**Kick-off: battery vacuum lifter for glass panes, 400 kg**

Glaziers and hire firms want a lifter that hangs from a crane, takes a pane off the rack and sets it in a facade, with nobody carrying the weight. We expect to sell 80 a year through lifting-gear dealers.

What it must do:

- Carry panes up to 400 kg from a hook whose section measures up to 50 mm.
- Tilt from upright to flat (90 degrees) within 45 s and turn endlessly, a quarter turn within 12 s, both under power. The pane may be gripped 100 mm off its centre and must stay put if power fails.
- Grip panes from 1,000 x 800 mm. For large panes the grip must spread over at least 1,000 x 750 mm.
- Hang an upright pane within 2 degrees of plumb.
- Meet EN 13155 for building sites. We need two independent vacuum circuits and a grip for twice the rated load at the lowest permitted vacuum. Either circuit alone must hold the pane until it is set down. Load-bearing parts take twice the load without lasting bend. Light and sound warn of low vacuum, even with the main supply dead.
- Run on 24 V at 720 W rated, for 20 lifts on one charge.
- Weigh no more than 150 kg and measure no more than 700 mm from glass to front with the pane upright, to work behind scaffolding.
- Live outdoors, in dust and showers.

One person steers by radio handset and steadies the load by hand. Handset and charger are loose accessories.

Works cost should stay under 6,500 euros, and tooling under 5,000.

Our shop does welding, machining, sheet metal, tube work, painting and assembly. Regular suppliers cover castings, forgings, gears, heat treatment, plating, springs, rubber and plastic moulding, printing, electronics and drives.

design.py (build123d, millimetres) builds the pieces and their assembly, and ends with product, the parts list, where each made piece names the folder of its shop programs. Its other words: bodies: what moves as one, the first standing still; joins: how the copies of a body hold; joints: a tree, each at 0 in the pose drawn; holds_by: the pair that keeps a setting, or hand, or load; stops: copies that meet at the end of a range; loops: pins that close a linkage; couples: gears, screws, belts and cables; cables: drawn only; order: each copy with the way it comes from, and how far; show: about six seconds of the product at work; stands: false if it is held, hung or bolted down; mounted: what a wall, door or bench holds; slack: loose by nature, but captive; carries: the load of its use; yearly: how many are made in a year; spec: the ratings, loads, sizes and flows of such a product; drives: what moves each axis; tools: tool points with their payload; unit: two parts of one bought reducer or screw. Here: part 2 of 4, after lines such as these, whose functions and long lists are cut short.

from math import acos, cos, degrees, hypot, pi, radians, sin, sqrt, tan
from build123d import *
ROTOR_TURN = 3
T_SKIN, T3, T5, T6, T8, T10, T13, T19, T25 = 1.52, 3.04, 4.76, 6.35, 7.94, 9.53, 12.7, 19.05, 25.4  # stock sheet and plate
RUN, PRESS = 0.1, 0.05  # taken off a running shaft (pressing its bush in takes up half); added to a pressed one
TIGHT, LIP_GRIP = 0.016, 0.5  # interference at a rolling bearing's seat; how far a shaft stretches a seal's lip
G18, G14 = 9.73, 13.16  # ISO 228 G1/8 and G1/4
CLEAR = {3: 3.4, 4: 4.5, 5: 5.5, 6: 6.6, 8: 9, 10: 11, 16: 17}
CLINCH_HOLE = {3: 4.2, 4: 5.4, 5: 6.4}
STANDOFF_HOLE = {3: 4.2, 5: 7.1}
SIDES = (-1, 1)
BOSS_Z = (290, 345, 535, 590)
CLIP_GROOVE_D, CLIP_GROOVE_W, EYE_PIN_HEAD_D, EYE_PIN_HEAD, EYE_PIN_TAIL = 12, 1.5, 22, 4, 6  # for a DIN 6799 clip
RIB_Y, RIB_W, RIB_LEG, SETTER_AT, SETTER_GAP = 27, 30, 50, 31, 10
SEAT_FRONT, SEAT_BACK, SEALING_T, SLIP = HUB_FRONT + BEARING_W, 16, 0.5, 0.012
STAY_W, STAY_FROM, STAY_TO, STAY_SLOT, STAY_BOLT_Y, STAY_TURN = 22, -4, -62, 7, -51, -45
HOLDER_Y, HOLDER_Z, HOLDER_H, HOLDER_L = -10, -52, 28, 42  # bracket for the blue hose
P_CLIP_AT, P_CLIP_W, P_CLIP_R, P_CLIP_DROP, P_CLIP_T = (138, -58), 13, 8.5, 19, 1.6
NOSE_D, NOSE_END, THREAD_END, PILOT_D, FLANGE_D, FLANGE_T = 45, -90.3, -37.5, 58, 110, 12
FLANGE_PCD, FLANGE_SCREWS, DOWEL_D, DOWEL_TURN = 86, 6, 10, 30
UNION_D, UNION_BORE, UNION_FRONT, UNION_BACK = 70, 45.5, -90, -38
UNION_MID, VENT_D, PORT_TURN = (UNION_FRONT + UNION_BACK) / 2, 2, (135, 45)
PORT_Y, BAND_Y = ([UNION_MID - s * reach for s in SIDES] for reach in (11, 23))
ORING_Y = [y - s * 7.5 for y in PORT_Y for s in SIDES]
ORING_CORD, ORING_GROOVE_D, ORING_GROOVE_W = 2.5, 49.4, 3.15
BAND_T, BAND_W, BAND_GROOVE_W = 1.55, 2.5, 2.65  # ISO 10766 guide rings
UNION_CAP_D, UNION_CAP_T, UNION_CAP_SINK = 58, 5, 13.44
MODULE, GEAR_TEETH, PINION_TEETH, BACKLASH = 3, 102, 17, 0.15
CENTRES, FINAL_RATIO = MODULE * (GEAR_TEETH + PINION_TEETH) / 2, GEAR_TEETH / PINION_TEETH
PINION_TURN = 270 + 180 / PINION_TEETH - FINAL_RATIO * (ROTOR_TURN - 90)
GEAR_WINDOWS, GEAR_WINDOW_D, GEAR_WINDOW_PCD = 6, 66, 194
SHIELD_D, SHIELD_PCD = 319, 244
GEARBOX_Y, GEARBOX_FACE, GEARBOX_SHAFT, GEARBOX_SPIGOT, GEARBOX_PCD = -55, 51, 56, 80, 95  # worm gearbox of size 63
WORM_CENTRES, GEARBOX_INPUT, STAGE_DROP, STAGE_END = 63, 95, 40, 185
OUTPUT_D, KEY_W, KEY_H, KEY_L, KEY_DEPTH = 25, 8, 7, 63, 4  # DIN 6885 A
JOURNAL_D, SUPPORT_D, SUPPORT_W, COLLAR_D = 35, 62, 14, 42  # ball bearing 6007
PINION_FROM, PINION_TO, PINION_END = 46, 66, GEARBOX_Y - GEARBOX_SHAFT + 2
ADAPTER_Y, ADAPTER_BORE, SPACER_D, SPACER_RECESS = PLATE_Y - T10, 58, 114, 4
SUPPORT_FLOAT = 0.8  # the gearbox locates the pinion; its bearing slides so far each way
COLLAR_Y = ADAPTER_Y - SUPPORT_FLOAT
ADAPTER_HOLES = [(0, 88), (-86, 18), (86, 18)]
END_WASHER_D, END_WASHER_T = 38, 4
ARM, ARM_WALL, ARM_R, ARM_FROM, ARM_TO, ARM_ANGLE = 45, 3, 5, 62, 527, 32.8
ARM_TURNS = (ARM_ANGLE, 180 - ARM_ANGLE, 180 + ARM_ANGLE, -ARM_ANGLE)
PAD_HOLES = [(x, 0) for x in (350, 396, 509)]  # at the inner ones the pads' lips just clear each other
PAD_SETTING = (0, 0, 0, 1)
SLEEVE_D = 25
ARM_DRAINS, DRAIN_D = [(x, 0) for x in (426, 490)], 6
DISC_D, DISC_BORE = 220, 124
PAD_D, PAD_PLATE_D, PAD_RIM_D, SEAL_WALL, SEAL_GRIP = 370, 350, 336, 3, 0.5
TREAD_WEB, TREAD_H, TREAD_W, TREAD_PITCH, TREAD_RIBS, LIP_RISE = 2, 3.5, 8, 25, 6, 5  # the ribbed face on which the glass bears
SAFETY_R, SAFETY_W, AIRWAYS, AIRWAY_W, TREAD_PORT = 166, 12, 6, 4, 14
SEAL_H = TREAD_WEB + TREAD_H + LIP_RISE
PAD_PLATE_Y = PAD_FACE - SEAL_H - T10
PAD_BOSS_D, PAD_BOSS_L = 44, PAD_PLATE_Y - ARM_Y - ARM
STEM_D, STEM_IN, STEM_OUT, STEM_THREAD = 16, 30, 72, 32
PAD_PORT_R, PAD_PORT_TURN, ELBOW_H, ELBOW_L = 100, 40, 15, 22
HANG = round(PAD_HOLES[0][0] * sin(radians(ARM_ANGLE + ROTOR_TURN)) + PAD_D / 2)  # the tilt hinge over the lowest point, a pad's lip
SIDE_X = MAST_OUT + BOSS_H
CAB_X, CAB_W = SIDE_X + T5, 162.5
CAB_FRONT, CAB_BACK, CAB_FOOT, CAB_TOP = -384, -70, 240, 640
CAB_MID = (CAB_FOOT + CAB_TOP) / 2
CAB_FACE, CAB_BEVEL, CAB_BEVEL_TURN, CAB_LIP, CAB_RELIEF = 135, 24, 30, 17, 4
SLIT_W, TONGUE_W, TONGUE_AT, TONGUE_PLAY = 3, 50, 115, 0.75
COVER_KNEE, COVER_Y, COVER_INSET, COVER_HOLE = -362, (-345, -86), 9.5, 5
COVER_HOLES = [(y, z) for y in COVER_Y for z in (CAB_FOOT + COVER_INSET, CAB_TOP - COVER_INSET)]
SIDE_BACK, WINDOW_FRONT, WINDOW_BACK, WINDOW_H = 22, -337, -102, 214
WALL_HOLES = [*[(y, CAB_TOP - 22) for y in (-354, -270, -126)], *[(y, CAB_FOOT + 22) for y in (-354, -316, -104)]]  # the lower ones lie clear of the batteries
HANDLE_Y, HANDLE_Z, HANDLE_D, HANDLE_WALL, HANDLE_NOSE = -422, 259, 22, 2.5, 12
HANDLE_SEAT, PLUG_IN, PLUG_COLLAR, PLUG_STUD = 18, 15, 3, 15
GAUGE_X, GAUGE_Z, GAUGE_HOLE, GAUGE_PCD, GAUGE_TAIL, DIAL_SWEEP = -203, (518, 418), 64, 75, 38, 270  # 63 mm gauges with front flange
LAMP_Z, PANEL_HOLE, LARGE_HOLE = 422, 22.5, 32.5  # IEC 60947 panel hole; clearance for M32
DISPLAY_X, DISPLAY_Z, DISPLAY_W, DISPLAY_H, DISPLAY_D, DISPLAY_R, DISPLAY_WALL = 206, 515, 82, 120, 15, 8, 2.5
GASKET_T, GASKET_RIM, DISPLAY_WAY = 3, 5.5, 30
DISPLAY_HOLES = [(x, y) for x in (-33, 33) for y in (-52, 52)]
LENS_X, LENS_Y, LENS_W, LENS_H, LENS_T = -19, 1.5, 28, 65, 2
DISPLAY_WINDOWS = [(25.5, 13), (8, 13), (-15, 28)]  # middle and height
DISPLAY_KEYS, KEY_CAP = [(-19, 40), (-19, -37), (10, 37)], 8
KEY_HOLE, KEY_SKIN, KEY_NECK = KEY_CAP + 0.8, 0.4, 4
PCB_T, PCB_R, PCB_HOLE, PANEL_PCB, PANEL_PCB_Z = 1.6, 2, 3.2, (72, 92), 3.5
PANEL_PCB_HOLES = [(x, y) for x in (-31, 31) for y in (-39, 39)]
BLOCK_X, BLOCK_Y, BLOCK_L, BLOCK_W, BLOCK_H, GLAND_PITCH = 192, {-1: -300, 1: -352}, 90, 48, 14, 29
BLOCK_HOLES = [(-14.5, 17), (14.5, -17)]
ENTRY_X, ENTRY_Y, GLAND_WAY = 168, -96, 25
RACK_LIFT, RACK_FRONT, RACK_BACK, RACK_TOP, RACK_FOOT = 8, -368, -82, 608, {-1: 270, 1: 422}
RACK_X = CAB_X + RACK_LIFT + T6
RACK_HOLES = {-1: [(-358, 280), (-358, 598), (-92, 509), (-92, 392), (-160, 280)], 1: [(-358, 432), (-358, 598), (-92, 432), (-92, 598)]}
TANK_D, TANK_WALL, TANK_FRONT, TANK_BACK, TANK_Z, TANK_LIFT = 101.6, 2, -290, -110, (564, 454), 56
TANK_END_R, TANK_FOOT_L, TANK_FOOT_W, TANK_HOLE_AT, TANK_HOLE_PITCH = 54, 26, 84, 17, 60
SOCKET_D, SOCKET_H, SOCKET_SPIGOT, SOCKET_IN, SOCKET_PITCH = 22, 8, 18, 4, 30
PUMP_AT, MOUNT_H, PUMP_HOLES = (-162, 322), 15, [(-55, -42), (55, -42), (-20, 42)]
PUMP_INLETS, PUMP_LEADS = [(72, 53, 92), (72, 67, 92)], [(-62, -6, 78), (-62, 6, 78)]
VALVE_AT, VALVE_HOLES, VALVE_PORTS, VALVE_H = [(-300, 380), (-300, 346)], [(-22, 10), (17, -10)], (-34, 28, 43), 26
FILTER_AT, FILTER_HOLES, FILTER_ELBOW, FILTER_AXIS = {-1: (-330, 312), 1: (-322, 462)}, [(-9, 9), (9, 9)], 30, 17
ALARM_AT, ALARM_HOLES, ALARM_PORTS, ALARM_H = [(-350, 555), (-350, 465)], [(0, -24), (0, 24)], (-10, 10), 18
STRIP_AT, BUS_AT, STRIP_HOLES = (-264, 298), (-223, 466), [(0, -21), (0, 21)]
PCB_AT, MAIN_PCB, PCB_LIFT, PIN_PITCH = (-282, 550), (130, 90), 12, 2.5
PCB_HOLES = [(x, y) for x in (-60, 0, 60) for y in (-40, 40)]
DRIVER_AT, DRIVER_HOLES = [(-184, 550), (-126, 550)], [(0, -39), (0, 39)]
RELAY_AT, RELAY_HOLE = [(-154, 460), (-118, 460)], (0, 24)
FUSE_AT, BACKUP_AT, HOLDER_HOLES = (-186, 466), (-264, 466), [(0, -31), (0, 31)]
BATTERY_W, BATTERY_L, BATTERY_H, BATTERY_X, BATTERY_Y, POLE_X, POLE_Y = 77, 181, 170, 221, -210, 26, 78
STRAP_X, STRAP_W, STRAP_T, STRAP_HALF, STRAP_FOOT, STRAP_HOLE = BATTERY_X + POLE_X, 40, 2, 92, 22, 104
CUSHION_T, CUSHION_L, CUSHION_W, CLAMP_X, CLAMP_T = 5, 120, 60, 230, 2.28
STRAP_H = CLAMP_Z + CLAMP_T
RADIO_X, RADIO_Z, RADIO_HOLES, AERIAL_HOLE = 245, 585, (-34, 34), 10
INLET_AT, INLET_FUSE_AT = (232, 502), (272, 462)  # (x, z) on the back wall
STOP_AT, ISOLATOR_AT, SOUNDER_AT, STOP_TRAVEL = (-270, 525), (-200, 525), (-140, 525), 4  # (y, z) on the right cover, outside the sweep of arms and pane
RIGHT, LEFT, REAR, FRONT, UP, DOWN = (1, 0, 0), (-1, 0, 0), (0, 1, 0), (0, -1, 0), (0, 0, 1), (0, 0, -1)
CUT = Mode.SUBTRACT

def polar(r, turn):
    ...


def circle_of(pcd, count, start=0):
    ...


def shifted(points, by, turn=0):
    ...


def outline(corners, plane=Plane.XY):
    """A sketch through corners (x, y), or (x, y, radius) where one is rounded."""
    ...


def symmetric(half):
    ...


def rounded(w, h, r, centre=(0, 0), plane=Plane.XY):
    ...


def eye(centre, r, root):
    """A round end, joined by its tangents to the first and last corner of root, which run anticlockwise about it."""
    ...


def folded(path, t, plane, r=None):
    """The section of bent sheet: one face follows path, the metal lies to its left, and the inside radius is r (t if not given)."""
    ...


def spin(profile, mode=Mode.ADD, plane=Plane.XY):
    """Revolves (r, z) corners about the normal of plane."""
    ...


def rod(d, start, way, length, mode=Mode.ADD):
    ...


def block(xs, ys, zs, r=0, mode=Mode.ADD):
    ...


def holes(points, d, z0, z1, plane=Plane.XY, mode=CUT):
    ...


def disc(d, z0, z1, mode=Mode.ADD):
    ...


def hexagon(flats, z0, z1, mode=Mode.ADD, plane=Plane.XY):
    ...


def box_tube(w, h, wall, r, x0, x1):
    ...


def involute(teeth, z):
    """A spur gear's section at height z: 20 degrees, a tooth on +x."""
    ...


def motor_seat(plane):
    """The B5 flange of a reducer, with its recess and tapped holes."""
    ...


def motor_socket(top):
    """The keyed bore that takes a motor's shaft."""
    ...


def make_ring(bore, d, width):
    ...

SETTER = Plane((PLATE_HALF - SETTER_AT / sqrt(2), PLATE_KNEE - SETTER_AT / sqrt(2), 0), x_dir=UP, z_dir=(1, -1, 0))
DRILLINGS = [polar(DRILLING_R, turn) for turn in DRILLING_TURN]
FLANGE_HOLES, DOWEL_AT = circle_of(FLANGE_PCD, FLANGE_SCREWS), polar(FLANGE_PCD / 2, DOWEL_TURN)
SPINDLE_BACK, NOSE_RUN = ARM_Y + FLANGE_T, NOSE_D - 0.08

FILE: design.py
def make_union_body():
    """Rides on two guide rings. Each circuit has two O-rings of its own, and the room between the circuits is vented, so a leak shows in one only."""
    bore, r = UNION_BORE / 2, UNION_D / 2
    with BuildPart() as part:
        spin([(bore + 0.5, UNION_FRONT), (r - 2, UNION_FRONT), (r, UNION_FRONT + 2), (r, UNION_BACK - 1), (r - 1, UNION_BACK), (bore + 0.5, UNION_BACK),
              (bore, UNION_BACK - 0.5), (bore, UNION_FRONT + 0.5)])
        for y in ORING_Y:
            disc(ORING_GROOVE_D, y - ORING_GROOVE_W / 2, y + ORING_GROOVE_W / 2, CUT)
        for y in BAND_Y:
            disc(NOSE_D + 2 * BAND_T, y - BAND_GROOVE_W / 2, y + BAND_GROOVE_W / 2, CUT)
        for y, turn in zip(PORT_Y, PORT_TURN):
            rod(G18, (0, 0, y), (*polar(1, turn), 0), UNION_D, CUT)
        rod(VENT_D, (0, 0, UNION_MID), REAR, UNION_D, CUT)
        rod(6, (*polar(r, STAY_TURN), STAY_BOLT_Y), (*polar(-1, STAY_TURN), 0), 7.5, CUT)
        rod(5, (*polar(r, STAY_TURN), STAY_BOLT_Y), (*polar(-1, STAY_TURN), 0), 9, CUT)
    return part.part


def make_guide_ring():
    with BuildPart() as part:
        disc(NOSE_D + 2 * BAND_T, -BAND_W / 2, BAND_W / 2)
        disc(NOSE_D, -BAND_W, BAND_W, CUT)
        block((0, NOSE_D), (-1, 1), (-BAND_W, BAND_W), mode=CUT)
    return part.part


def make_union_cap():
    r = UNION_CAP_D / 2
    with BuildPart() as part:
        spin([(0, 0), (r, 0), (r, UNION_CAP_T - 1), (r - 1, UNION_CAP_T), (0, UNION_CAP_T)])
        with Locations((0, 0, UNION_CAP_T)):
            CounterSinkHole(CLEAR[6] / 2, UNION_CAP_SINK / 2, counter_sink_angle=90)
    return part.part


# ---------------------------------------------------------------- rotation drive

SHIELD_HOLES = circle_of(SHIELD_PCD, 3)


def make_gear():
    with BuildPart() as part:
        extrude(involute(GEAR_TEETH, 0), T19, dir=UP)
        spin([(0, 0), (PILOT_D / 2 + 1, 0), (PILOT_D / 2, 1), (PILOT_D / 2, T19 - 1), (PILOT_D / 2 + 1, T19), (0, T19)], CUT)
        holes(circle_of(GEAR_WINDOW_PCD, GEAR_WINDOWS, DOWEL_TURN), GEAR_WINDOW_D, 0, T19)
        holes(FLANGE_HOLES, 10, 0, T19)
        holes([DOWEL_AT], DOWEL_D, 0, T19)
        holes(SHIELD_HOLES, 4, T19 - 8, T19)
        holes(SHIELD_HOLES, 3.3, T19 - 11, T19)
    return part.part


def make_gear_shield():
    """Turns with the gear, and closes the guard behind its teeth."""
    with BuildPart() as part:
        disc(SHIELD_D, 0, T_SKIN)
        disc(DISC_D + 2, 0, T_SKIN, CUT)
        holes(SHIELD_HOLES, CLEAR[4], 0, T_SKIN)
    return part.part


def make_pinion():
    shaft, journal, shoulder = (OUTPUT_D - 0.03) / 2, (JOURNAL_D + TIGHT) / 2, GEARBOX_Y + GEARBOX_SHAFT
    with BuildPart() as part:
        extrude(involute(PINION_TEETH, PINION_FROM), PINION_TO - PINION_FROM, dir=UP)
        spin([(0, PINION_END), (shaft - 1, PINION_END), (shaft, PINION_END + 1), (shaft, shoulder), (journal - 1, shoulder), (journal, shoulder + 1),
              (journal, COLLAR_Y), (COLLAR_D / 2, COLLAR_Y), (COLLAR_D / 2, PINION_FROM), (0, PINION_FROM)])
        with BuildSketch(Plane.YZ.offset(OUTPUT_D / 2 - KEY_DEPTH)):
            with Locations((0, GEARBOX_Y)):
                SlotOverall(KEY_L, KEY_W, rotation=90)
        extrude(amount=KEY_H, mode=CUT)
        disc(8, PINION_END, PINION_END + 18, CUT)
        disc(6.8, PINION_END, PINION_END + 22, CUT)
    return part.part


def make_key():
    with BuildPart() as part:
        with BuildSketch():
            SlotOverall(KEY_L, KEY_W)
        extrude(amount=KEY_H)
    return part.part


def make_end_washer():
    r = END_WASHER_D / 2
    with BuildPart() as part:
        spin([(CLEAR[8] / 2, 0), (r, 0), (r, END_WASHER_T - 1), (r - 1, END_WASHER_T), (CLEAR[8] / 2, END_WASHER_T)])
    return part.part


GEARBOX_HOLES, CABLE_CLIP_HOLE = circle_of(GEARBOX_PCD, 4, 45), (GEARBOX_PCD / 2, 0)
ADAPTER_SINK, ADAPTER_PLAY = 17.92, 12


def make_gearbox_adapter():
    """Slides in its wide holes until the backlash is right; the setting screws bear on its two slanted edges."""
    tip = SETTER.origin - SETTER.z_dir * SETTER_GAP + Vector(0, CENTRES)
    (_, top), _, (wide, high) = ADAPTER_HOLES
    with BuildPart() as part:
        extrude(outline(symmetric([(tip.X - 14, tip.Y - 14, 5), (tip.X + 14, tip.Y + 14, 5), (wide + 15, high + 10, 14), (0, top + 22, 16)])), T10)
        disc(ADAPTER_BORE, 0, T10, CUT)
        holes(ADAPTER_HOLES, ADAPTER_PLAY, 0, T10)
        with Locations(*[Plane((x, y, 0), z_dir=DOWN) for x, y in GEARBOX_HOLES]):
            CounterSinkHole(CLEAR[8] / 2, ADAPTER_SINK / 2, counter_sink_angle=90)
    return part.part


SPACER_FRONT = GEARBOX_Y + GEARBOX_FACE


def make_pinion_housing():
    spigot, seat, bottom = GEARBOX_SPIGOT / 2, SUPPORT_D / 2, COLLAR_Y - SUPPORT_W - SUPPORT_FLOAT
    with BuildPart() as part:
        spin([(spigot + 0.5, SPACER_FRONT), (SPACER_D / 2, SPACER_FRONT), (SPACER_D / 2, ADAPTER_Y), (seat + 0.5, ADAPTER_Y), (seat, ADAPTER_Y - 0.5),
              (seat, bottom), (ADAPTER_BORE / 2, bottom), (ADAPTER_BORE / 2, SPACER_FRONT + SPACER_RECESS),
              (spigot, SPACER_FRONT + SPACER_RECESS), (spigot, SPACER_FRONT + 0.5)])
        holes(GEARBOX_HOLES, CLEAR[8], SPACER_FRONT, ADAPTER_Y)
    return part.part


WORM_AXIS = Plane((0, -WORM_CENTRES, 0), x_dir=UP, z_dir=RIGHT)
STAGE_INPUT = Plane((STAGE_END, -WORM_CENTRES - STAGE_DROP, 0), x_dir=UP, z_dir=RIGHT)


def make_gearbox_case():
    half, foot = 72, -102
    frame = symmetric([(18, foot + 16, 4), (36, foot), (half, foot, 3), (half, -34, 3), (60, -16, 6), (60, 16, 6), (half, 34, 3), (half, half, 3), (36, half), (18, 60, 6)])
    with BuildPart() as part:
        spin([(0, -42), (62, -42, 8), (62, 42, 8), (0, 42)])
        holes([(0, 0)], 62, -half, half + 13, WORM_AXIS, Mode.ADD)
        holes([(0, 0)], 105, half + 13, GEARBOX_INPUT, WORM_AXIS, Mode.ADD)
        block((-66, 66), (-84, -30), (-36, 36), 3)
        for s in SIDES:
            extrude(outline(frame, Plane.XY.offset(s * 40 - 4)), 8)
            for y0, y1 in ((half - 8, half), (foot, foot + 8)):  # feet
                block((s * 37, s * (half - 3)), (y0, y1), (-GEARBOX_FACE + 1, GEARBOX_FACE - 1))
            for y0, y1 in ((37, half - 3), (foot + 3, -37)):
                block((s * (half - 8), s * half), (y0, y1), (-GEARBOX_FACE + 1, GEARBOX_FACE - 1))
            for z in (-42.5, 42.5):
                rod(8.5, (s * 50, half, z), FRONT, 16, CUT)
                rod(8.5, (s * 50, foot, z), REAR, 16, CUT)
        with PolarLocations(66, 2, 45, 180):  # ribs
            Box(52, 5, 96)
        block((-66, 66), (-62, -58), (-48, 48))
        block((-16, 34), (-82, -66), (0, 47), 2)  # pad for the rating plate
        holes([(-33, -74)], 14, 0, 47, mode=Mode.ADD)
        disc(88, -GEARBOX_FACE, GEARBOX_FACE)
        holes(circle_of(GEARBOX_PCD, 8), 17, -GEARBOX_FACE, GEARBOX_FACE, mode=Mode.ADD)
        disc(GEARBOX_SPIGOT - 0.04, -GEARBOX_FACE - 3, GEARBOX_FACE + 3)
        hexagon(15, 58, 70, plane=Plane((0, 0, 0), z_dir=REAR))  # oil plugs
        hexagon(15, 58, 70, plane=Plane((0, 0, 0), z_dir=LEFT))
        for s in SIDES:
            holes(circle_of(GEARBOX_PCD, 8), 8, s * (GEARBOX_FACE - 17), s * (GEARBOX_FACE + 1))
        disc(68, -60, 60, CUT)
        disc(104, -18, 18, CUT)
        holes([(0, 0)], 34, -48, 48, WORM_AXIS)
        holes([(0, 0)], 25.1, -64, GEARBOX_INPUT, WORM_AXIS)
    return part.part


def make_worm_wheel():
    with BuildPart() as part:
        disc(40, -GEARBOX_SHAFT, GEARBOX_SHAFT)
        disc(48, -29.95, 29.95)
        disc(97, -14, 14)
        spin([(0, -GEARBOX_SHAFT), (OUTPUT_D / 2, -GEARBOX_SHAFT), (OUTPUT_D / 2, GEARBOX_SHAFT - 1), (OUTPUT_D / 2 + 1, GEARBOX_SHAFT), (0, GEARBOX_SHAFT)], CUT)
        block((0, OUTPUT_D / 2 + 3.3), (-KEY_W / 2, KEY_W / 2), (-GEARBOX_SHAFT, GEARBOX_SHAFT), mode=CUT)
    return part.part


def make_worm_shaft():
    """The worm, with the first stage's wheel on its end."""
    with BuildPart() as part:
        disc(25, -63, 140)
        disc(28, -47.9, 47.9)
        disc(59, 118, 136)
    return part.part


def make_stage_case():
    low = -WORM_CENTRES - STAGE_DROP
    with BuildPart() as part:
        holes([(0, 0)], 105, GEARBOX_INPUT, GEARBOX_INPUT + 10, WORM_AXIS, Mode.ADD)
        body = [(low - 27, -20, 12), (-WORM_CENTRES - 18, -43, 10), (-WORM_CENTRES + 18, -43, 4), (-WORM_CENTRES + 44, -18, 4)]
        extrude(outline(body + [(y, -z, r) for y, z, r in body[::-1]], Plane.YZ.offset(GEARBOX_INPUT + 10)), 42)
        holes([(0, 0)], 56, -40, -10, STAGE_INPUT, Mode.ADD)
        holes([(s * 32, y) for s in SIDES for y in (-4, -62)], 15, -70, -10, STAGE_INPUT, Mode.ADD)  # bolt pillars
        block((140, STAGE_END - 10), (low, low + 70), (-3, 3))
        block((110, STAGE_END - 10), (low + 1, low + 7), (-34, 34))
        motor_seat(STAGE_INPUT)
        holes([(0, 0)], 25.1, GEARBOX_INPUT, 141, WORM_AXIS)
        holes([(0, 0)], 64, 115, 139, WORM_AXIS)
        holes([(0, 0)], 25.1, -70.1, 0, STAGE_INPUT)
        holes([(0, 0)], 37.1, -22.1, -13.9, STAGE_INPUT)
    return part.part


def make_stage_pinion():
    with BuildPart() as part:
        spin([(0, -70), (10, -70), (10, -44), (12.5, -44), (12.5, -22), (18.5, -22), (18.5, -14), (12.5, -14), (12.5, -5), (0, -5)])
        motor_socket(-5)
    return part.part


# ---------------------------------------------------------------- arm frame and pads

def make_arm():
    with BuildPart() as part:
        box_tube(ARM, ARM, ARM_WALL, ARM_R, ARM_FROM, ARM_TO)
        holes(PAD_HOLES, SLEEVE_D, -ARM, ARM)
        holes(ARM_DRAINS, DRAIN_D, -ARM, ARM, Plane.XZ)
    return part.part


def make_arm_sleeve():
    """Welded in and dressed flush, so that the pad's nut clamps solid steel."""
    return make_ring(CLEAR[STEM_D], SLEEVE_D - 0.1, ARM)


def make_front_disc():
    with BuildPart() as part:
        disc(DISC_D, 0, T6)
        disc(PILOT_D + 1, 0, T6, CUT)
        holes(FLANGE_HOLES, CLEAR[10], 0, T6)
        holes([DOWEL_AT], DOWEL_D, 0, T6)
    return part.part


def make_rear_disc():
    return make_ring(DISC_BORE, DISC_D, T6)


def make_pad_plate():
    r = PAD_PLATE_D / 2
    with BuildPart() as part:
        spin([(0, 0), (r - 0.5, 0), (r, 0.5), (r, T10 - 0.5), (r - 0.5, T10), (0, T10)])
        holes([(PAD_PORT_R, 0)], G14, 0, T10)
    return part.part


def make_pad_boss():
    """Welded to the plate's back, so the stem stays out of the sealed room."""
    return make_ring(STEM_D, PAD_BOSS_D, PAD_BOSS_L)


def seal_section():
    """From the back round the outside: the channel's wall, the sealing lip and the web; then the room for the plate, whose rim the channel grips."""
    rim, edge, out, back = PAD_RIM_D / 2, PAD_PLATE_D / 2, PAD_PLATE_D / 2 + SEAL_WALL, SEAL_GRIP - SEAL_WALL
    web, face = T10 + TREAD_WEB, T10 + SEAL_H
    outside = [(rim, back), (out, back, 2), (out, web), (PAD_D / 2, face)]
    front = [(PAD_D / 2 - 1.2, face), (edge, web), (0, web)]
    inside = [(0, T10), (rim, T10), (rim + SEAL_GRIP, T10 - SEAL_GRIP), (edge - SEAL_GRIP, T10 - SEAL_GRIP), (edge - SEAL_GRIP, SEAL_GRIP), (rim, SEAL_GRIP)]
    return outside, front, inside


def make_pad_seal():
    """Covers the plate's face. The glass bears on low ring ribs and a broad safety ring, 0.2 MPa at -0.6 bar; airways lead the vacuum out to the lip."""
    outside, front, inside = seal_section()
    web, top = T10 + TREAD_WEB, T10 + TREAD_WEB + TREAD_H
    with BuildPart() as part:
        spin(outside + front + inside)
        for r, wide in [*[((k + 0.5) * TREAD_PITCH, TREAD_W) for k in range(TREAD_RIBS)], (SAFETY_R, SAFETY_W)]:
            spin([(r - wide / 2 - 0.5, web), (r + wide / 2 + 0.5, web), (r + wide / 2, top), (r - wide / 2, top)])
        with BuildSketch(Plane.XY.offset(web)):
            with PolarLocations(0, AIRWAYS):
                Rectangle(PAD_PLATE_D / 2 - 1, AIRWAY_W, align=(Align.MIN, Align.CENTER))
        extrude(amount=TREAD_H, mode=CUT)
        holes([(PAD_PORT_R, 0)], TREAD_PORT, T10, web)
    return part.part


def make_pad_stem():
    r = STEM_D / 2
    with BuildPart() as part:
        spin([(0, -STEM_OUT), (r - 1.5, -STEM_OUT), (r, 1.5 - STEM_OUT), (r, STEM_IN - 1.5), (r - 1.5, STEM_IN), (0, STEM_IN)])
    return part.part


def port_stub():
    disc(G14, -8, 0)
    hexagon(17, 0, 6)


def make_elbow(high=ELBOW_H):
    with BuildPart() as part:
        port_stub()
        spin([(0, 6), (7.5, 6), (7.5, high + 8, 3), (0, high + 8)])
        rod(13, (0, 0, high), RIGHT, ELBOW_L)
        disc(7, -8, high + 3.5, CUT)
        rod(6, (0, 0, high), RIGHT, ELBOW_L, CUT)
    return part.part


TEE_H, NIPPLE_L, HOSE_CLIP_AT, CHECK_H = (19, 35), 24, 13, 33


def make_tee(high):
    with BuildPart() as part:
        port_stub()
        spin([(0, 6), (7.5, 6), (7.5, high + 8, 3), (0, high + 8)])
        rod(13, (-ELBOW_L, 0, high), RIGHT, 2 * ELBOW_L)
        disc(7, -8, high + 3.5, CUT)
        rod(6, (-ELBOW_L, 0, high), RIGHT, 2 * ELBOW_L, CUT)
    return part.part


def make_nipple():
    with BuildPart() as part:
        disc(G18, -8, 0)
        hexagon(14, 0, 6)
        disc(12, 6, NIPPLE_L)  # the tail, with the hose's end on it
        disc(6, -8, NIPPLE_L, CUT)
    return part.part


def make_hose_clip():
    with BuildPart() as part:
        disc(13.6, 0, 9)
        rod(7, (9.5, -6, 4.5), REAR, 12)
        hexagon(7, 6, 10, plane=Plane((9.5, 0, 4.5), z_dir=REAR))
        disc(12, 0, 9, CUT)
    return part.part


def make_port_plug():
    with BuildPart() as part:
        disc(G14, -7.5, 0)
        hexagon(6, -4, 0, CUT)
    return part.part


# ---------------------------------------------------------------- side plates, handlebar and cabinets

def make_side_plate():
    nose, r, half = HANDLE_Y - HANDLE_NOSE, HANDLE_NOSE - 1, WINDOW_H / 2
    with BuildPart() as part:
        extrude(outline([(SIDE_BACK, CAB_FOOT, 10), (SIDE_BACK, CAB_TOP, 10), (CAB_FRONT - 2, CAB_TOP, 4), (CAB_FRONT - 2, HANDLE_Z + 26, 12),
                         (nose, HANDLE_Z + r, r), (nose, HANDLE_Z - r, r), (CAB_FRONT, CAB_FOOT, 30)]), T5)
        extrude(outline([(WINDOW_FRONT, CAB_MID - half, 20), (WINDOW_BACK, CAB_MID - half, half - 7), (WINDOW_BACK, CAB_MID + half, half - 7),
                         (WINDOW_FRONT, CAB_MID + half, 20)]), T5, mode=CUT)
        holes([*[(0, z) for z in BOSS_Z], (HANDLE_Y, HANDLE_Z)], CLEAR[8], 0, T5)
        holes(WALL_HOLES, 5, 0, T5)
    return part.part


HANDLE_L = 2 * (SIDE_X - PLUG_COLLAR)


def make_handlebar():
    with BuildPart() as part:
        disc(HANDLE_D, 0, HANDLE_L)
        disc(HANDLE_D - 2 * HANDLE_WALL, 0, HANDLE_L, CUT)
        for z, inward in ((0, UP), (HANDLE_L, DOWN)):
            rod(HANDLE_SEAT, (0, 0, z), inward, PLUG_IN + 2, CUT)
    return part.part


def make_handlebar_end():
    spigot, end = (HANDLE_SEAT + PRESS) / 2, -PLUG_COLLAR - PLUG_IN
    with BuildPart() as part:
        spin([(0, end), (spigot - 1, end), (spigot, end + 1), (spigot, -PLUG_COLLAR), (HANDLE_D / 2, -PLUG_COLLAR), (HANDLE_D / 2, 0), (4, 0),
              (4, PLUG_STUD - 1), (3, PLUG_STUD), (0, PLUG_STUD)])
    return part.part


FRONT_WALL, BACK_WALL = Plane.YZ.offset(CAB_FRONT), Plane.YZ.offset(CAB_BACK - T_SKIN)
KNEE, COVER_FACE = (CAB_FRONT, CAB_FACE), CAB_W + T_SKIN
BEVEL_TIP, SLIT_END = shifted([polar(length, 90 - CAB_BEVEL_TURN) for length in (CAB_BEVEL, SLIT_W / 2)], KNEE)


def cabinet(side):
    """Face, inner wall and back from one blank: x is the depth, y the height, z runs outward. Two tongues of the face lie in the cover's notches."""
    extrude(folded([(CAB_FRONT, CAB_FACE - SLIT_W / 2), (CAB_FRONT, 0), (CAB_BACK, 0), (CAB_BACK, CAB_W)], T_SKIN, Plane.XZ.offset(-CAB_MID)), CAB_TOP - CAB_MID, both=True)
    for s in SIDES:
        extrude(folded([BEVEL_TIP, KNEE, (CAB_FRONT, CAB_FACE - SLIT_W)], T_SKIN, Plane.XZ.offset(-CAB_MID - s * TONGUE_AT)), TONGUE_W / 2, both=True)
    holes(WALL_HOLES, CLEAR[5], 0, T_SKIN)
    holes(RACK_HOLES[side], STANDOFF_HOLE[5], 0, T_SKIN)


def cabinet_end():
    """A roof or floor, welded into the cabinet: x is the depth, y runs outward to the lip that takes the cover's screws."""
    front, back, lip = CAB_FRONT + T_SKIN, CAB_BACK - T_SKIN, COVER_KNEE + 3
    extrude(folded([(0, 0), (CAB_W, 0), (CAB_W, CAB_LIP)], T_SKIN, FRONT_WALL), CAB_BACK - CAB_FRONT)
    extrude(outline([(front, T_SKIN, 2), (back, T_SKIN, 2), (back, CAB_W + 1), (lip, CAB_W + 1), (lip, CAB_W - CAB_RELIEF), *shifted([(1, -2)], BEVEL_TIP),
                     (front, CAB_FACE - 1)]), CAB_LIP, mode=Mode.INTERSECT)
    holes([(y, COVER_INSET) for y in COVER_Y], CLINCH_HOLE[4], 0, T_SKIN, Plane.XZ.offset(-CAB_W))


def cabinet_floor(side):
    cabinet_end()
    holes([(BLOCK_Y[side], BLOCK_X - CAB_X + k * GLAND_PITCH) for k in (-1, 0, 1)], GLAND_WAY, 0, T_SKIN)
    holes([(BLOCK_Y[side] + y, BLOCK_X - CAB_X + side * x) for x, y in BLOCK_HOLES], CLINCH_HOLE[4], 0, T_SKIN)
    holes([(ENTRY_Y, ENTRY_X - CAB_X)], LARGE_HOLE, 0, T_SKIN)


def make_gauge_cabinet_floor():
    with BuildPart() as part:
        cabinet_floor(-1)
    return part.part


def make_control_cabinet_floor():
    with BuildPart() as part:
        cabinet_floor(1)
        holes([(BATTERY_Y + s * STRAP_HOLE, STRAP_X - CAB_X) for s in SIDES], CLEAR[5], 0, T_SKIN)
        mirror(about=Plane.XZ, mode=Mode.REPLACE)
    return part.part


def make_gauge_cabinet_roof():
    with BuildPart() as part:
        cabinet_end()
        mirror(about=Plane.XZ, mode=Mode.REPLACE)
    return part.part


def make_control_cabinet_roof():
    with BuildPart() as part:
        cabinet_end()
    return part.part


GAUGE_HOLES = circle_of(GAUGE_PCD, 3, 90)


def make_gauge_cabinet():
    with BuildPart() as part:
        cabinet(-1)
        for z in GAUGE_Z:
            holes([(z, -GAUGE_X - CAB_X)], GAUGE_HOLE, 0, T_SKIN, FRONT_WALL)
            holes([(z + y, x - GAUGE_X - CAB_X) for x, y in GAUGE_HOLES], CLINCH_HOLE[3], 0, T_SKIN, FRONT_WALL)
        mirror(about=Plane.XY, mode=Mode.REPLACE)
    return part.part


def make_control_cabinet():
    middle = DISPLAY_X - CAB_X
    with BuildPart() as part:
        cabinet(1)
        holes([(DISPLAY_Z, middle)], DISPLAY_WAY, 0, T_SKIN, FRONT_WALL)
        holes([(DISPLAY_Z + y, middle + x) for x, y in DISPLAY_HOLES], CLINCH_HOLE[3], 0, T_SKIN, FRONT_WALL)
        holes([(LAMP_Z, middle)], PANEL_HOLE, 0, T_SKIN, FRONT_WALL)
        holes([(RADIO_Z, RADIO_X - CAB_X)], AERIAL_HOLE, 0, T_SKIN, BACK_WALL)
        holes([(RADIO_Z, RADIO_X - CAB_X + x) for x in RADIO_HOLES], CLEAR[4], 0, T_SKIN, BACK_WALL)
        holes([(z, x - CAB_X) for x, z in (INLET_AT, INLET_FUSE_AT)], PANEL_HOLE, 0, T_SKIN, BACK_WALL)
    return part.part


def cover():
    """The outer side, and the bevel that runs on to the face."""
    section = shifted([(CAB_BACK, COVER_FACE), (COVER_KNEE, COVER_FACE), BEVEL_TIP, SLIT_END], (0, -CAB_W))
    extrude(folded(section, T_SKIN, Plane.XZ), CAB_TOP - CAB_MID, both=True)
    knee, tip = Vector(section[1]), Vector(section[2])
    notch = Plane((tip.X, 0, tip.Y), x_dir=(knee.X - tip.X, 0, knee.Y - tip.Y), z_dir=REAR)
    with BuildSketch(*[notch.offset(s * TONGUE_AT) for s in SIDES]) as notches:
        with Locations((2 * TONGUE_PLAY, 0)):
            Rectangle(2 * CAB_BEVEL, 2 * CAB_BEVEL, align=(Align.MAX, Align.CENTER))
    extrude(notches.sketch, TONGUE_W / 2 + TONGUE_PLAY, both=True, mode=CUT)
    holes(shifted(COVER_HOLES, (0, -CAB_MID)), COVER_HOLE, 0, T_SKIN)


def make_cabinet_cover():
    with BuildPart() as part:
        cover()
    return part.part


def make_control_cover():
    with BuildPart() as part:
        cover()
        holes(shifted([STOP_AT, SOUNDER_AT], (0, -CAB_MID)), PANEL_HOLE, 0, T_SKIN)
        holes(shifted([ISOLATOR_AT], (0, -CAB_MID)), LARGE_HOLE, 0, T_SKIN)
    return part.part


def make_gland_block():
    with BuildPart() as part:
        extrude(rounded(BLOCK_L, BLOCK_W, 8), BLOCK_H)
        holes([(k * GLAND_PITCH, 0) for k in (-1, 0, 1)], 20, 0, BLOCK_H)  # M20x1.5
        holes(BLOCK_HOLES, CLEAR[4], 0, BLOCK_H)
    return part.part


def make_gland(thread, flats, bore):
    with BuildPart() as part:
        disc(thread, -9, 0)
        hexagon(flats, 0, 5)
        spin([(0, 5), (flats / 2 - 1, 5), (flats / 2 - 1, 26, (flats - bore) / 2 - 2), (0, 26)])
        hexagon(flats, 9, 18)
        disc(bore, -9, 26, CUT)
    return part.part


def make_gauge_case():
    with BuildPart() as part:
        spin([(0, -26), (31, -26, 3), (31, 0), (42.5, 0), (42.5, 2, 1), (34, 2), (33, 8, 2), (27, 8), (27, 7), (28, 7), (28, 5), (27, 5),
              (27, 1), (28, 1), (28, 0), (0, 0)])
        holes(GAUGE_HOLES, 3.6, 0, 2)
        hexagon(14, -GAUGE_TAIL - 7, -26)
        rod(11, (0, 0, -GAUGE_TAIL), LEFT, ELBOW_L)
    return part.part


def make_gauge_dial():
    with BuildPart() as part:
        disc(56, 0, 1)
        disc(2, 0, 1, CUT)
        with BuildSketch(Plane.XY.offset(1)):
            with PolarLocations(23, 11, -45, DIAL_SWEEP, endpoint=True):
                Rectangle(6, 1)
            with PolarLocations(24.5, 10, DIAL_SWEEP / 20 - 45, DIAL_SWEEP):
                Rectangle(3, 0.6)
        extrude(amount=-0.4, mode=CUT)
    return part.part


def make_gauge_pointer():
    with BuildPart() as part:
        disc(2, -1, 0)
        disc(6, 0, 3.6)
        extrude(outline([(-10, -2), (23, -0.4), (23, 0.4), (-10, 2)], Plane.XY.offset(1.2)), 0.6)
    return part.part


def make_gauge_window():
    with BuildPart() as part:
        disc(56, 0, 2)
    return part.part


def make_display_gasket():
    with BuildPart() as part:
        extrude(rounded(DISPLAY_W + 2 * GASKET_RIM, DISPLAY_H + 2 * GASKET_RIM, DISPLAY_R + 2), GASKET_T)
        disc(DISPLAY_WAY, 0, GASKET_T, CUT)
        holes(DISPLAY_HOLES, 8, 0, GASKET_T)
    return part.part


DISPLAY_LIFT, DISPLAY_SINK = GASKET_T - 0.5, 2

def make_display_case():
    """Its four feet reach through the gasket, and limit the squeeze."""
    roof = DISPLAY_D - DISPLAY_WALL
    with BuildPart() as part:
        extrude(rounded(DISPLAY_W, DISPLAY_H, DISPLAY_R), DISPLAY_D)
        fillet(part.edges().group_by(Axis.Z)[-1], 2)
        extrude(rounded(DISPLAY_W - 2 * DISPLAY_WALL, DISPLAY_H - 2 * DISPLAY_WALL, DISPLAY_R - DISPLAY_WALL), roof, mode=CUT)
        for x, y in DISPLAY_HOLES:
            extrude(rounded(11, 11, 5, (x + 0.5 * x / abs(x), y + 0.5 * y / abs(y))), roof)
        holes(DISPLAY_HOLES, 7, -DISPLAY_LIFT, 0, mode=Mode.ADD)
        holes(PANEL_PCB_HOLES, 6.5, PANEL_PCB_Z + PCB_T, roof, mode=Mode.ADD)
        holes(PANEL_PCB_HOLES, 2.3, PANEL_PCB_Z + PCB_T, roof + 1)
        holes(DISPLAY_HOLES, CLEAR[3], -DISPLAY_LIFT, DISPLAY_D)
        holes(DISPLAY_HOLES, 6.5, DISPLAY_D - DISPLAY_SINK, DISPLAY_D)
        for y, high in DISPLAY_WINDOWS:
            extrude(rounded(LENS_W - 4, high, 1.5, (LENS_X, y), Plane.XY.offset(roof)), DISPLAY_WALL, mode=CUT)
        for key in DISPLAY_KEYS:
            extrude(rounded(KEY_HOLE, KEY_HOLE, 1.5, key, Plane.XY.offset(roof)), DISPLAY_WALL, mode=CUT)
    return part.part


def make_display_lens():
    with BuildPart() as part:
        extrude(rounded(LENS_W, LENS_H, 2), LENS_T)
    return part.part


def make_display_key():
    with BuildPart() as part:
        block((-3, 3), (-3, 3), (0, 3.5))
        disc(3.5, 3.5, 7)
    return part.part


def make_key_cap():
    """The head stands on a thin skin, which lies on the switch's plunger."""
    with BuildPart() as part:
        extrude(rounded(KEY_CAP + 6, KEY_CAP + 3, 2), -2 * KEY_SKIN)
        extrude(rounded(KEY_HOLE, KEY_HOLE, 1.5, plane=Plane.XY.offset(-KEY_SKIN)), -KEY_SKIN, mode=CUT)
        disc(KEY_NECK, 0, 1)
        extrude(rounded(KEY_CAP, KEY_CAP, 1.2, plane=Plane.XY.offset(1)), DISPLAY_WALL)
    return part.part


def make_display_board():
    with BuildPart() as part:
        extrude(rounded(*PANEL_PCB, PCB_R), PCB_T)
        holes(PANEL_PCB_HOLES, PCB_HOLE, 0, PCB_T)
    return part.part


def make_control_board():
    with BuildPart() as part:
        extrude(rounded(*MAIN_PCB, PCB_R), PCB_T)
        holes(PCB_HOLES, PCB_HOLE, 0, PCB_T)
    return part.part


BARREL_L = 42


def panel_barrel(thread):
    """What a panel device has behind the sheet: its thread, and a body that ends in two terminals."""
    disc(thread, -14, 0)
    disc(thread - 2, 4 - BARREL_L, -14)
    holes([(0, s * thread / 4) for s in SIDES], 6, -BARREL_L, 4 - BARREL_L, mode=Mode.ADD)


def make_lamp():
    with BuildPart() as part:
        panel_barrel(22)
        spin([(0, 0), (14.5, 0), (14.5, 4), (13, 4), (13, 12, 5), (0, 12)])
    return part.part


def make_charger_inlet():
    with BuildPart() as part:
        panel_barrel(22)
        spin([(0, 0), (14.5, 0), (14.5, 3), (11, 3), (11, 9), (13, 9), (13, 14, 2), (0, 14)])
        block((-5, 5), (11, 17), (2, 13), 1)
    return part.part


def make_inlet_fuse():
    with BuildPart() as part:
        panel_barrel(22)
        spin([(0, 0), (14.5, 0), (14.5, 4), (10, 4), (10, 16, 2), (0, 16)])
        block((-10, 10), (-1, 1), (14, 16), mode=CUT)
    return part.part


def make_sounder():
    with BuildPart() as part:
        panel_barrel(22)
        spin([(0, 0), (15, 0), (15, 4), (14, 4), (14, 20, 4), (0, 20)])
        holes([(0, 0), *circle_of(12, 6)], 3, 16, 20)
    return part.part


def make_stop_base():
    with BuildPart() as part:
        panel_barrel(22)
        spin([(0, 0), (22, 0), (22, 1.5), (14.5, 1.5), (14.5, 12, 1), (0, 12)])
        disc(10.1, -10, 12, CUT)
        disc(14.1, -2 - STOP_TRAVEL, 2, CUT)
    return part.part


def make_stop_button():
    with BuildPart() as part:
        spin([(0, -2), (7, -2), (7, 2), (5, 2), (5, 17), (20, 17), (20, 26, 6), (0, 28)])
    return part.part


def make_isolator_base():
    with BuildPart() as part:
        panel_barrel(32)
        holes([(s * 32 / 4, 0) for s in SIDES], 4, -BARREL_L, 4 - BARREL_L, mode=Mode.ADD)  # second pole, for the backup battery
        block((-24, 24), (-24, 24), (0, 8), 5)
        disc(10.1, -8, 8, CUT)
        disc(16.1, -8, -3.9, CUT)
    return part.part


def make_isolator_knob():
    with BuildPart() as part:
        spin([(0, -7.95), (8, -7.95), (8, -4), (5, -4), (5, 8.1), (18, 8.1), (18, 13, 2), (0, 13)])
        block((-5, 5), (-21, 21), (9, 28), 4)
    return part.part


# ---------------------------------------------------------------- vacuum unit and electrics

def on_rack(side, spot, points):
    """Where the holes of a unit that stands at spot fall on its mounting plate."""
    return [(spot[0] + side * x, spot[1] + y) for x, y in points]


TANK_HOLES = [(y, z + s * TANK_HOLE_PITCH / 2) for z in TANK_Z for y in (TANK_FRONT - TANK_HOLE_AT, TANK_BACK + TANK_HOLE_AT) for s in SIDES]


def make_vacuum_plate():
    units = [(PUMP_AT, PUMP_HOLES), (FILTER_AT[-1], FILTER_HOLES), (STRIP_AT, STRIP_HOLES), *[(spot, VALVE_HOLES) for spot in VALVE_AT],
             *[(spot, ALARM_HOLES) for spot in ALARM_AT]]
    with BuildPart() as part:
        block((RACK_FRONT, RACK_BACK), (RACK_FOOT[-1], RACK_TOP), (0, T6), 5)
        block((TANK_FRONT + 5, TANK_BACK - 5), (TANK_Z[1] - 40, TANK_Z[0] + 15), (0, T6), 20, CUT)
        holes(RACK_HOLES[-1], CLEAR[5], 0, T6)
        holes(TANK_HOLES, 5, 0, T6)
        holes([hole for unit in units for hole in on_rack(-1, *unit)], 4, 0, T6)
    return part.part


def make_control_plate():
    units = [(FILTER_AT[1], FILTER_HOLES), (BUS_AT, STRIP_HOLES), (FUSE_AT, HOLDER_HOLES), (BACKUP_AT, HOLDER_HOLES),
             *[(spot, DRIVER_HOLES) for spot in DRIVER_AT], *[(spot, [RELAY_HOLE]) for spot in RELAY_AT]]
    with BuildPart() as part:
        block((RACK_FRONT, RACK_BACK), (RACK_FOOT[1], RACK_TOP), (0, T6), 5)
        holes(RACK_HOLES[1], CLEAR[5], 0, T6)
        holes(on_rack(1, PCB_AT, PCB_HOLES), STANDOFF_HOLE[3], 0, T6)
        holes([hole for unit in units for hole in on_rack(1, *unit)], 4, 0, T6)
    return part.part


def make_reserve_tube():
    return make_ring(TANK_D - 2 * TANK_WALL, TANK_D, TANK_BACK - TANK_FRONT)


def reserve_end():
    extrude(folded([(-TANK_LIFT, TANK_FOOT_L), (-TANK_LIFT, 0), (0, 0)], T3, Plane.XZ), TANK_FOOT_W / 2, both=True)
    extrude(eye((0, 0), TANK_END_R, [(10 - TANK_LIFT, TANK_FOOT_W / 2), (10 - TANK_LIFT, -TANK_FOOT_W / 2)]), T3, dir=UP)
    holes([(s * TANK_HOLE_PITCH / 2, TANK_HOLE_AT) for s in SIDES], CLEAR[5] + 0.5, 0, T3, Plane.YZ.offset(-TANK_LIFT))


def make_reserve_end():
    with BuildPart() as part:
        reserve_end()
    return part.part


def make_reserve_head():
    with BuildPart() as part:
        reserve_end()
        holes([(0, k * SOCKET_PITCH) for k in (-1, 0, 1)], SOCKET_SPIGOT, 0, T3)
    return part.part


def make_reserve_socket():
    with BuildPart() as part:
        disc(SOCKET_D, 0, SOCKET_H)
        disc(SOCKET_SPIGOT - 0.3, -SOCKET_IN, 0)
        disc(G14, -SOCKET_IN, SOCKET_H, CUT)
    return part.part


SWITCH_H = 34


def make_vacuum_switch():
    with BuildPart() as part:
        port_stub()
        spin([(0, 6), (12, 6), (12, SWITCH_H + 8, 3), (0, SWITCH_H + 8)])
        rod(8, (0, 0, SWITCH_H), RIGHT, ELBOW_L - 4)
    return part.part


def make_pump():
    """Diaphragm pump: motor, crankcase, a ribbed head on four screws with a twin inlet, and its foot."""
    head = Plane((45, 0, 44), x_dir=RIGHT, z_dir=REAR)
    with BuildPart() as part:
        extrude(outline([(-63, -50, 6), (-35, -50, 6), (-20, -30, 6), (20, -30, 6), (35, -50, 6), (63, -50, 6), (63, 25, 6), (-12, 50, 6), (-30, 50, 6), (-63, 10, 6)]), 3)
        holes(PUMP_HOLES, CLEAR[4], 0, 3)
        block((-50, 60), (-14, 14), (3, 18))
        spin([(0, -72), (31, -72, 4), (31, 16), (0, 16)], plane=Plane((0, 0, 44), z_dir=RIGHT))
        block((15, 75), (-30, 46), (12, 76), 8)
        spin([(0, 45), (39, 45), (39, 75, 2), (35, 75), (35, 71), (0, 71)], plane=head)
        holes(circle_of(76, 4, 45), 13, 45, 72, head, Mode.ADD)
        holes(circle_of(76, 4, 45), 8, 72, 76, head, Mode.ADD)
        with Locations(*[head.location * Pos(0, 0, 72) * Rot(0, 0, turn) for turn in (0, 60, 120)]):
            Box(72, 3, 4)
        block((38, 56), (46, 74), (78, 100), 3)
        for x, y, z in PUMP_INLETS:
            rod(12, (x, y, z), LEFT, 18)
        holes([lead[:2] for lead in PUMP_LEADS], 6, 70, PUMP_LEADS[0][2], mode=Mode.ADD)
    return part.part


def make_pump_mount():
    with BuildPart() as part:
        disc(15, 0, MOUNT_H)
        disc(4, -6, 0)
        disc(4, MOUNT_H - 7, MOUNT_H, CUT)
    return part.part


VALVE_BASE, COIL_H = 16, 62


def make_valve():
    with BuildPart() as part:
        block((-44, 52), (-16, 16), (0, VALVE_BASE), 2)
        block((-16, 11), (-14, 14), (VALVE_BASE, COIL_H - 10), 4)
        disc(14, COIL_H - 10, COIL_H)
        holes([(x, 0) for x in VALVE_PORTS], 13, VALVE_BASE, VALVE_H, mode=Mode.ADD)
        holes([(x, 0) for x in VALVE_PORTS], 6, 6, VALVE_H)
        rod(9, (-44, 0, 8), LEFT, 8)  # silencer on the vent
        holes(VALVE_HOLES, CLEAR[4], 0, VALVE_BASE)
    return part.part


FILTER_T = 31


def make_filter_head():
    with BuildPart() as part:
        block((-15, 15), (-12, 15), (0, FILTER_T), 2)
        rod(15, (-FILTER_ELBOW - 8, 0, FILTER_AXIS), RIGHT, 2 * FILTER_ELBOW + 16)
        rod(13, (FILTER_ELBOW, 0, FILTER_AXIS), UP, ELBOW_L)
        rod(14, (-FILTER_ELBOW, 0, FILTER_AXIS), FRONT, ELBOW_L)
        rod(11, (0, -12, FILTER_AXIS), FRONT, 24)  # element
        holes(FILTER_HOLES, CLEAR[4], 0, FILTER_T)
    return part.part


def make_filter_bowl():
    with BuildPart() as part:
        spin([(11, 0), (14, 0), (14, 36, 5), (0, 36), (0, 33), (11, 33, 3)])
    return part.part


TAB_T, STRIP_H, DRIVER_H, RELAY_H, FUSE_H, BACKUP_H = 4, 22, 24, 42, 20, 22
DRIVER_POLES = {"plus": (-15, -27), "minus": (-5, -27), "motor": (10, -27), "signal": (0, 27)}
RELAY_POLES = {"in": (-8, -6), "out": (8, -6), "coil": (0, 8)}


def tabs(points, width):
    block((-width / 2, width / 2), (points[0][1] - 5, points[-1][1] + 5), (0, TAB_T), 3)
    holes(points, CLEAR[4], 0, TAB_T)


def make_alarm_switch():
    """Lies in the gauge's hose, so it feels the pads themselves."""
    with BuildPart() as part:
        tabs(ALARM_HOLES, 16)
        block((-12, 12), (-18, 18), (0, ALARM_H - 4), 2)
        holes([(0, y) for y in ALARM_PORTS], 10, 0, ALARM_H, mode=Mode.ADD)
        disc(7, 0, ALARM_H)
    return part.part


def make_terminal_block(ways):
    with BuildPart() as part:
        tabs(STRIP_HOLES, 16)
        block((-4 * ways, 4 * ways), (-15, 15), (0, STRIP_H), 2)
        holes([(x, y) for x in range(4 - 4 * ways, 4 * ways, 8) for y in (-8, 8)], 3, STRIP_H - 8, STRIP_H)
    return part.part


def make_driver():
    with BuildPart() as part:
        tabs(DRIVER_HOLES, 50)
        block((-25, 25), (-20, 20), (0, 20))
        with Locations((0, 0, 26)), GridLocations(8, 0, 7, 1):
            Box(2, 40, 12)
        block((-22, 22), (-33, -20), (0, DRIVER_H))
        block((-10, 10), (20, 33), (0, DRIVER_H))
    return part.part


def make_relay():
    with BuildPart() as part:
        block((-15, 15), (-15, 15), (0, RELAY_H - 8), 2)
        block((-7, 7), (0, RELAY_HOLE[1] + 6), (0, TAB_T), 3)
        holes([RELAY_HOLE], CLEAR[4], 0, TAB_T)
        for x, y in RELAY_POLES.values():
            block((x - 5, x + 5), (y - 3, y + 3), (0, RELAY_H))
    return part.part


def make_fuse_holder():
    with BuildPart() as part:
        tabs(HOLDER_HOLES, 16)
        block((-10, 10), (-24, 24), (0, 12), 2)
        block((-6, 6), (-8, 8), (12, 18), 1)
        holes([(0, -15), (0, 15)], 8, 12, FUSE_H, mode=Mode.ADD)
    return part.part


def make_backup_battery():
    with BuildPart() as part:
        tabs(HOLDER_HOLES, 16)
        block((-15, 15), (-26, 26), (0, BACKUP_H), 2)
    return part.part


RADIO_D = 26


def make_radio():
    with BuildPart() as part:
        block((-45, 45), (-28, 28), (0, RADIO_D), 5)
        spin([(0, -44), (3.5, -44, 2), (4.5, 0), (0, 0)])
        holes([(x, 0) for x in RADIO_HOLES], 4, 0, 9)
    return part.part


POLE_D, POLE_H, LUG_T, LUG_L, LUG_AXIS = 12, 6, 1, 22, 3.5
POLE_SPOTS = [(-POLE_X, s * POLE_Y) for s in SIDES]  # minus, plus


def make_battery():
    with BuildPart() as part:
        extrude(rounded(BATTERY_W, BATTERY_L, 4), BATTERY_H)
        holes(POLE_SPOTS, POLE_D, BATTERY_H, BATTERY_H + POLE_H, mode=Mode.ADD)
        holes(POLE_SPOTS, 5, BATTERY_H + POLE_H - 10, BATTERY_H + POLE_H)
    return part.part


def make_pole_lug():
    with BuildPart() as part:
        disc(10, 0, LUG_T)
        block((0, LUG_L - 9), (-2.5, 2.5), (0, LUG_T))
        rod(2 * LUG_AXIS - 0.5, (LUG_L - 11, 0, LUG_AXIS), RIGHT, 11)
        disc(5.3, 0, LUG_T, CUT)
    return part.part


def make_pole_boot():
    """Grips the pole, and hoods lug and bolt."""
    high = 2 * LUG_AXIS + 2
    with BuildPart() as part:
        spin([(0, -POLE_H), (9, -POLE_H), (9, high, 2), (0, high)])
        block((0, LUG_L), (-5.5, 5.5), (-POLE_H, high))
        disc(POLE_D - 0.6, -POLE_H, high - 2, CUT)
        block((0, LUG_L), (-LUG_AXIS, LUG_AXIS), (-POLE_H, high - 2), mode=CUT)
    return part.part


def make_battery_strap():
    with BuildPart() as part:
        extrude(folded(symmetric([(-STRAP_HALF - STRAP_FOOT, 0), (-STRAP_HALF, 0), (-STRAP_HALF, STRAP_H)]), STRAP_T, Plane.XZ), STRAP_W / 2, both=True)
        holes([(s * STRAP_HOLE, 0) for s in SIDES], CLINCH_HOLE[5], 0, STRAP_T)
    return part.part


def make_strap_plate():
    """Spreads the strap's hold over both batteries, between their poles."""
    with BuildPart() as part:
        extrude(rounded(CUSHION_L + 4, CUSHION_W + 4, 5), CLAMP_T)
    return part.part


def make_battery_cushion():
    with BuildPart() as part:
        extrude(rounded(CUSHION_L, CUSHION_W, 3), CUSHION_T)
    return part.part


# ---------------------------------------------------------------- standard fasteners

def hex_head(flats, z0, z1):
    """A hexagon with its corners turned off at both faces."""
    r, drop = flats / 2, flats * 0.06
    hexagon(flats, z0, z1)
    for z, way in ((z0, 1), (z1, -1)):
        spin([(r + 0.01, z), (r * 1.16, z), (r * 1.16, z + way * drop)], CUT)


def shank(d, length):
    spin([(0, -length), (d * 0.4, -length), (d / 2, d * 0.1 - length), (d / 2, 0), (0, 0)])


def make_cap_screw(d, length):
    head, key = {3: (5.5, 2.5), 4: (7, 3), 5: (8.5, 4), 8: (13, 6), 10: (16, 8)}[d]
    with BuildPart() as part:
        shank(d, length)
        spin([(0, 0), (head / 2, 0), (head / 2, d * 0.9), (head / 2 - d * 0.1, d), (0, d)])
        hexagon(key, d * 0.45, d, CUT)
    return part.part


def make_button_screw(d, length):
    head, key = {3: (5.7, 2), 4: (7.6, 2.5), 5: (9.5, 3)}[d]
    with BuildPart() as part:
        shank(d, length)
        spin([(0, 0), (head / 2, 0), (head / 2, d * 0.08), (head * 0.36, d * 0.42, d * 0.7), (d * 0.38, d * 0.55), (0, d * 0.55)])
        hexagon(key, d * 0.2, d, CUT)
    return part.part


def make_sunk_screw(d, length):
    with BuildPart() as part:
        shank(d, length)
        spin([(0, -d * 1.12), (d * 1.12, 0), (0, 0)])
        hexagon({6: 4, 8: 5}[d], -d * 0.4, 0, CUT)
    return part.part


FLATS = {5: 8, 6: 10, 8: 13, 10: 16, 14: 21, 16: 24, 19: 28, 22: 27, 32: 38}


def make_bolt(d, length):
    with BuildPart() as part:
        hex_head(FLATS[d], 0, {5: 3.5, 6: 4, 8: 5.3, 10: 6.4}[d])
        shank(d, length)
    return part.part


def make_tapping_screw():
    with BuildPart() as part:
        spin([(0, -9.5), (0.3, -9.5), (1.45, -7.2), (1.45, 0), (2.75, 0), (2.75, 2.4, 1.2), (0, 2.4)])
    return part.part


def make_nut(d, high):
    with BuildPart() as part:
        hex_head(FLATS[d], 0, high)
        disc(d, 0, high, CUT)
    return part.part


def make_pad_nut():
    with BuildPart() as part:
        hex_head(FLATS[STEM_D], 0, 14.8)
        spin([(0, 14.8), (11.3, 14.8), (9.6, 19.6), (0, 19.6)])
        disc(STEM_D, 0, 20, CUT)
    return part.part


def make_dome_nut():
    with BuildPart() as part:
        hex_head(FLATS[8], 0, 6.4)
        spin([(0, 6.4), (6.15, 6.4), (6.15, 16, 6), (0, 16)])
        disc(8, 0, 9.6, CUT)
    return part.part


def make_clinch_nut(d):
    body, high = {3: (6.3, 1.5), 4: (7.9, 2), 5: (8.7, 2)}[d]
    with BuildPart() as part:
        disc(body, 0, high)
        disc(CLINCH_HOLE[d], -0.9, 0)
        disc(d, -1, high, CUT)
    return part.part


def make_pin(d, length):
    """A roll pin, closed to its hole."""
    with BuildPart() as part:
        disc(d + PRESS, 0, length)
        chamfer(part.edges().filter_by(GeomType.CIRCLE), d / 10)
        disc(0.6 * d, 0, length, CUT)
        block((0, d), (-d / 20, d / 20), (0, length), mode=CUT)
    return part.part


def make_clip():
    with BuildPart() as part:
        disc(23, 0, 1.3)
        disc(CLIP_GROOVE_D, 0, 1.3, CUT)
        block((0, 12), (-5.1, 5.1), (0, 1.3), mode=CUT)
    return part.part


def make_oring():
    with BuildPart() as part:
        Torus((NOSE_D + ORING_CORD) / 2, ORING_CORD / 2)
    return part.part


# ---------------------------------------------------------------- places

def at(origin, z, x=None):
    return Pos(0, 0, HANG) * Plane(origin, x_dir=x, z_dir=z).location


def edgewise(x, y=0, z=0):
    """A plate that stands along the depth, from x to the right."""
    return at((x, y, z), RIGHT, REAR)


def between(side, inner, thick, y=0, z=0):
    return edgewise(inner if side > 0 else -inner - thick, y, z)


def facing(x, y, z):
    return at((x, y, z), FRONT, RIGHT)


def racked(side, spot):
    return at((side * RACK_X, *spot), (side, 0, 0), (0, side, 0))


def over(places, points, z, turn=Rot()):
    return [place * Pos(x, y, z) * turn for place in places for x, y in points]


def radial(turn, r, y):
    return AXIS * Rot(0, 0, turn) * Pos(r, 0, y) * Rot(0, 90, 0)


FLIP = Rot(180, 0, 0)
AXIS = at((0, 0, 0), REAR, RIGHT)
ROTOR = AXIS * Rot(0, 0, ROTOR_TURN)
ARMS = [ROTOR * Rot(0, 0, turn) for turn in ARM_TURNS]
PADS = [arm * Pos(*PAD_HOLES[PAD_SETTING[k]]) * Rot(0, 0, PAD_PORT_TURN * (-1) ** k) for k, arm in enumerate(ARMS)]
PAD_ELBOWS = [pad * Pos(PAD_PORT_R, 0, PAD_PLATE_Y) * Rot(0, 0, turn) * FLIP for pad, turn in zip(PADS, (-45, -5, -85, 85))]
TEES = [ROTOR * Pos(*spot, SPINDLE_BACK) * Rot(0, 0, turn) for spot, turn in zip(DRILLINGS, (0, 90))]
NIPPLES = [radial(turn, UNION_D / 2, y) for turn, y in zip(PORT_TURN, PORT_Y)]
P_CLIP = facing(P_CLIP_AT[0], HOLDER_Y, P_CLIP_AT[1])
CONES = [AXIS * Pos(0, 0, SEAT_FRONT) * FLIP, AXIS * Pos(0, 0, SEAT_BACK)]
OUTPUT = AXIS * Pos(0, CENTRES, 0)
PINION = OUTPUT * Rot(0, 0, PINION_TURN)
GEARBOX = facing(0, GEARBOX_Y, -CENTRES)
CABLE_CLIP = GEARBOX * Pos(*CABLE_CLIP_HOLE, GEARBOX_FACE) * Rot(0, 0, 90)
RIBS = [facing(0, RIB_Y, 0) * Rot(0, turn, 0) for turn in (180, 0)]
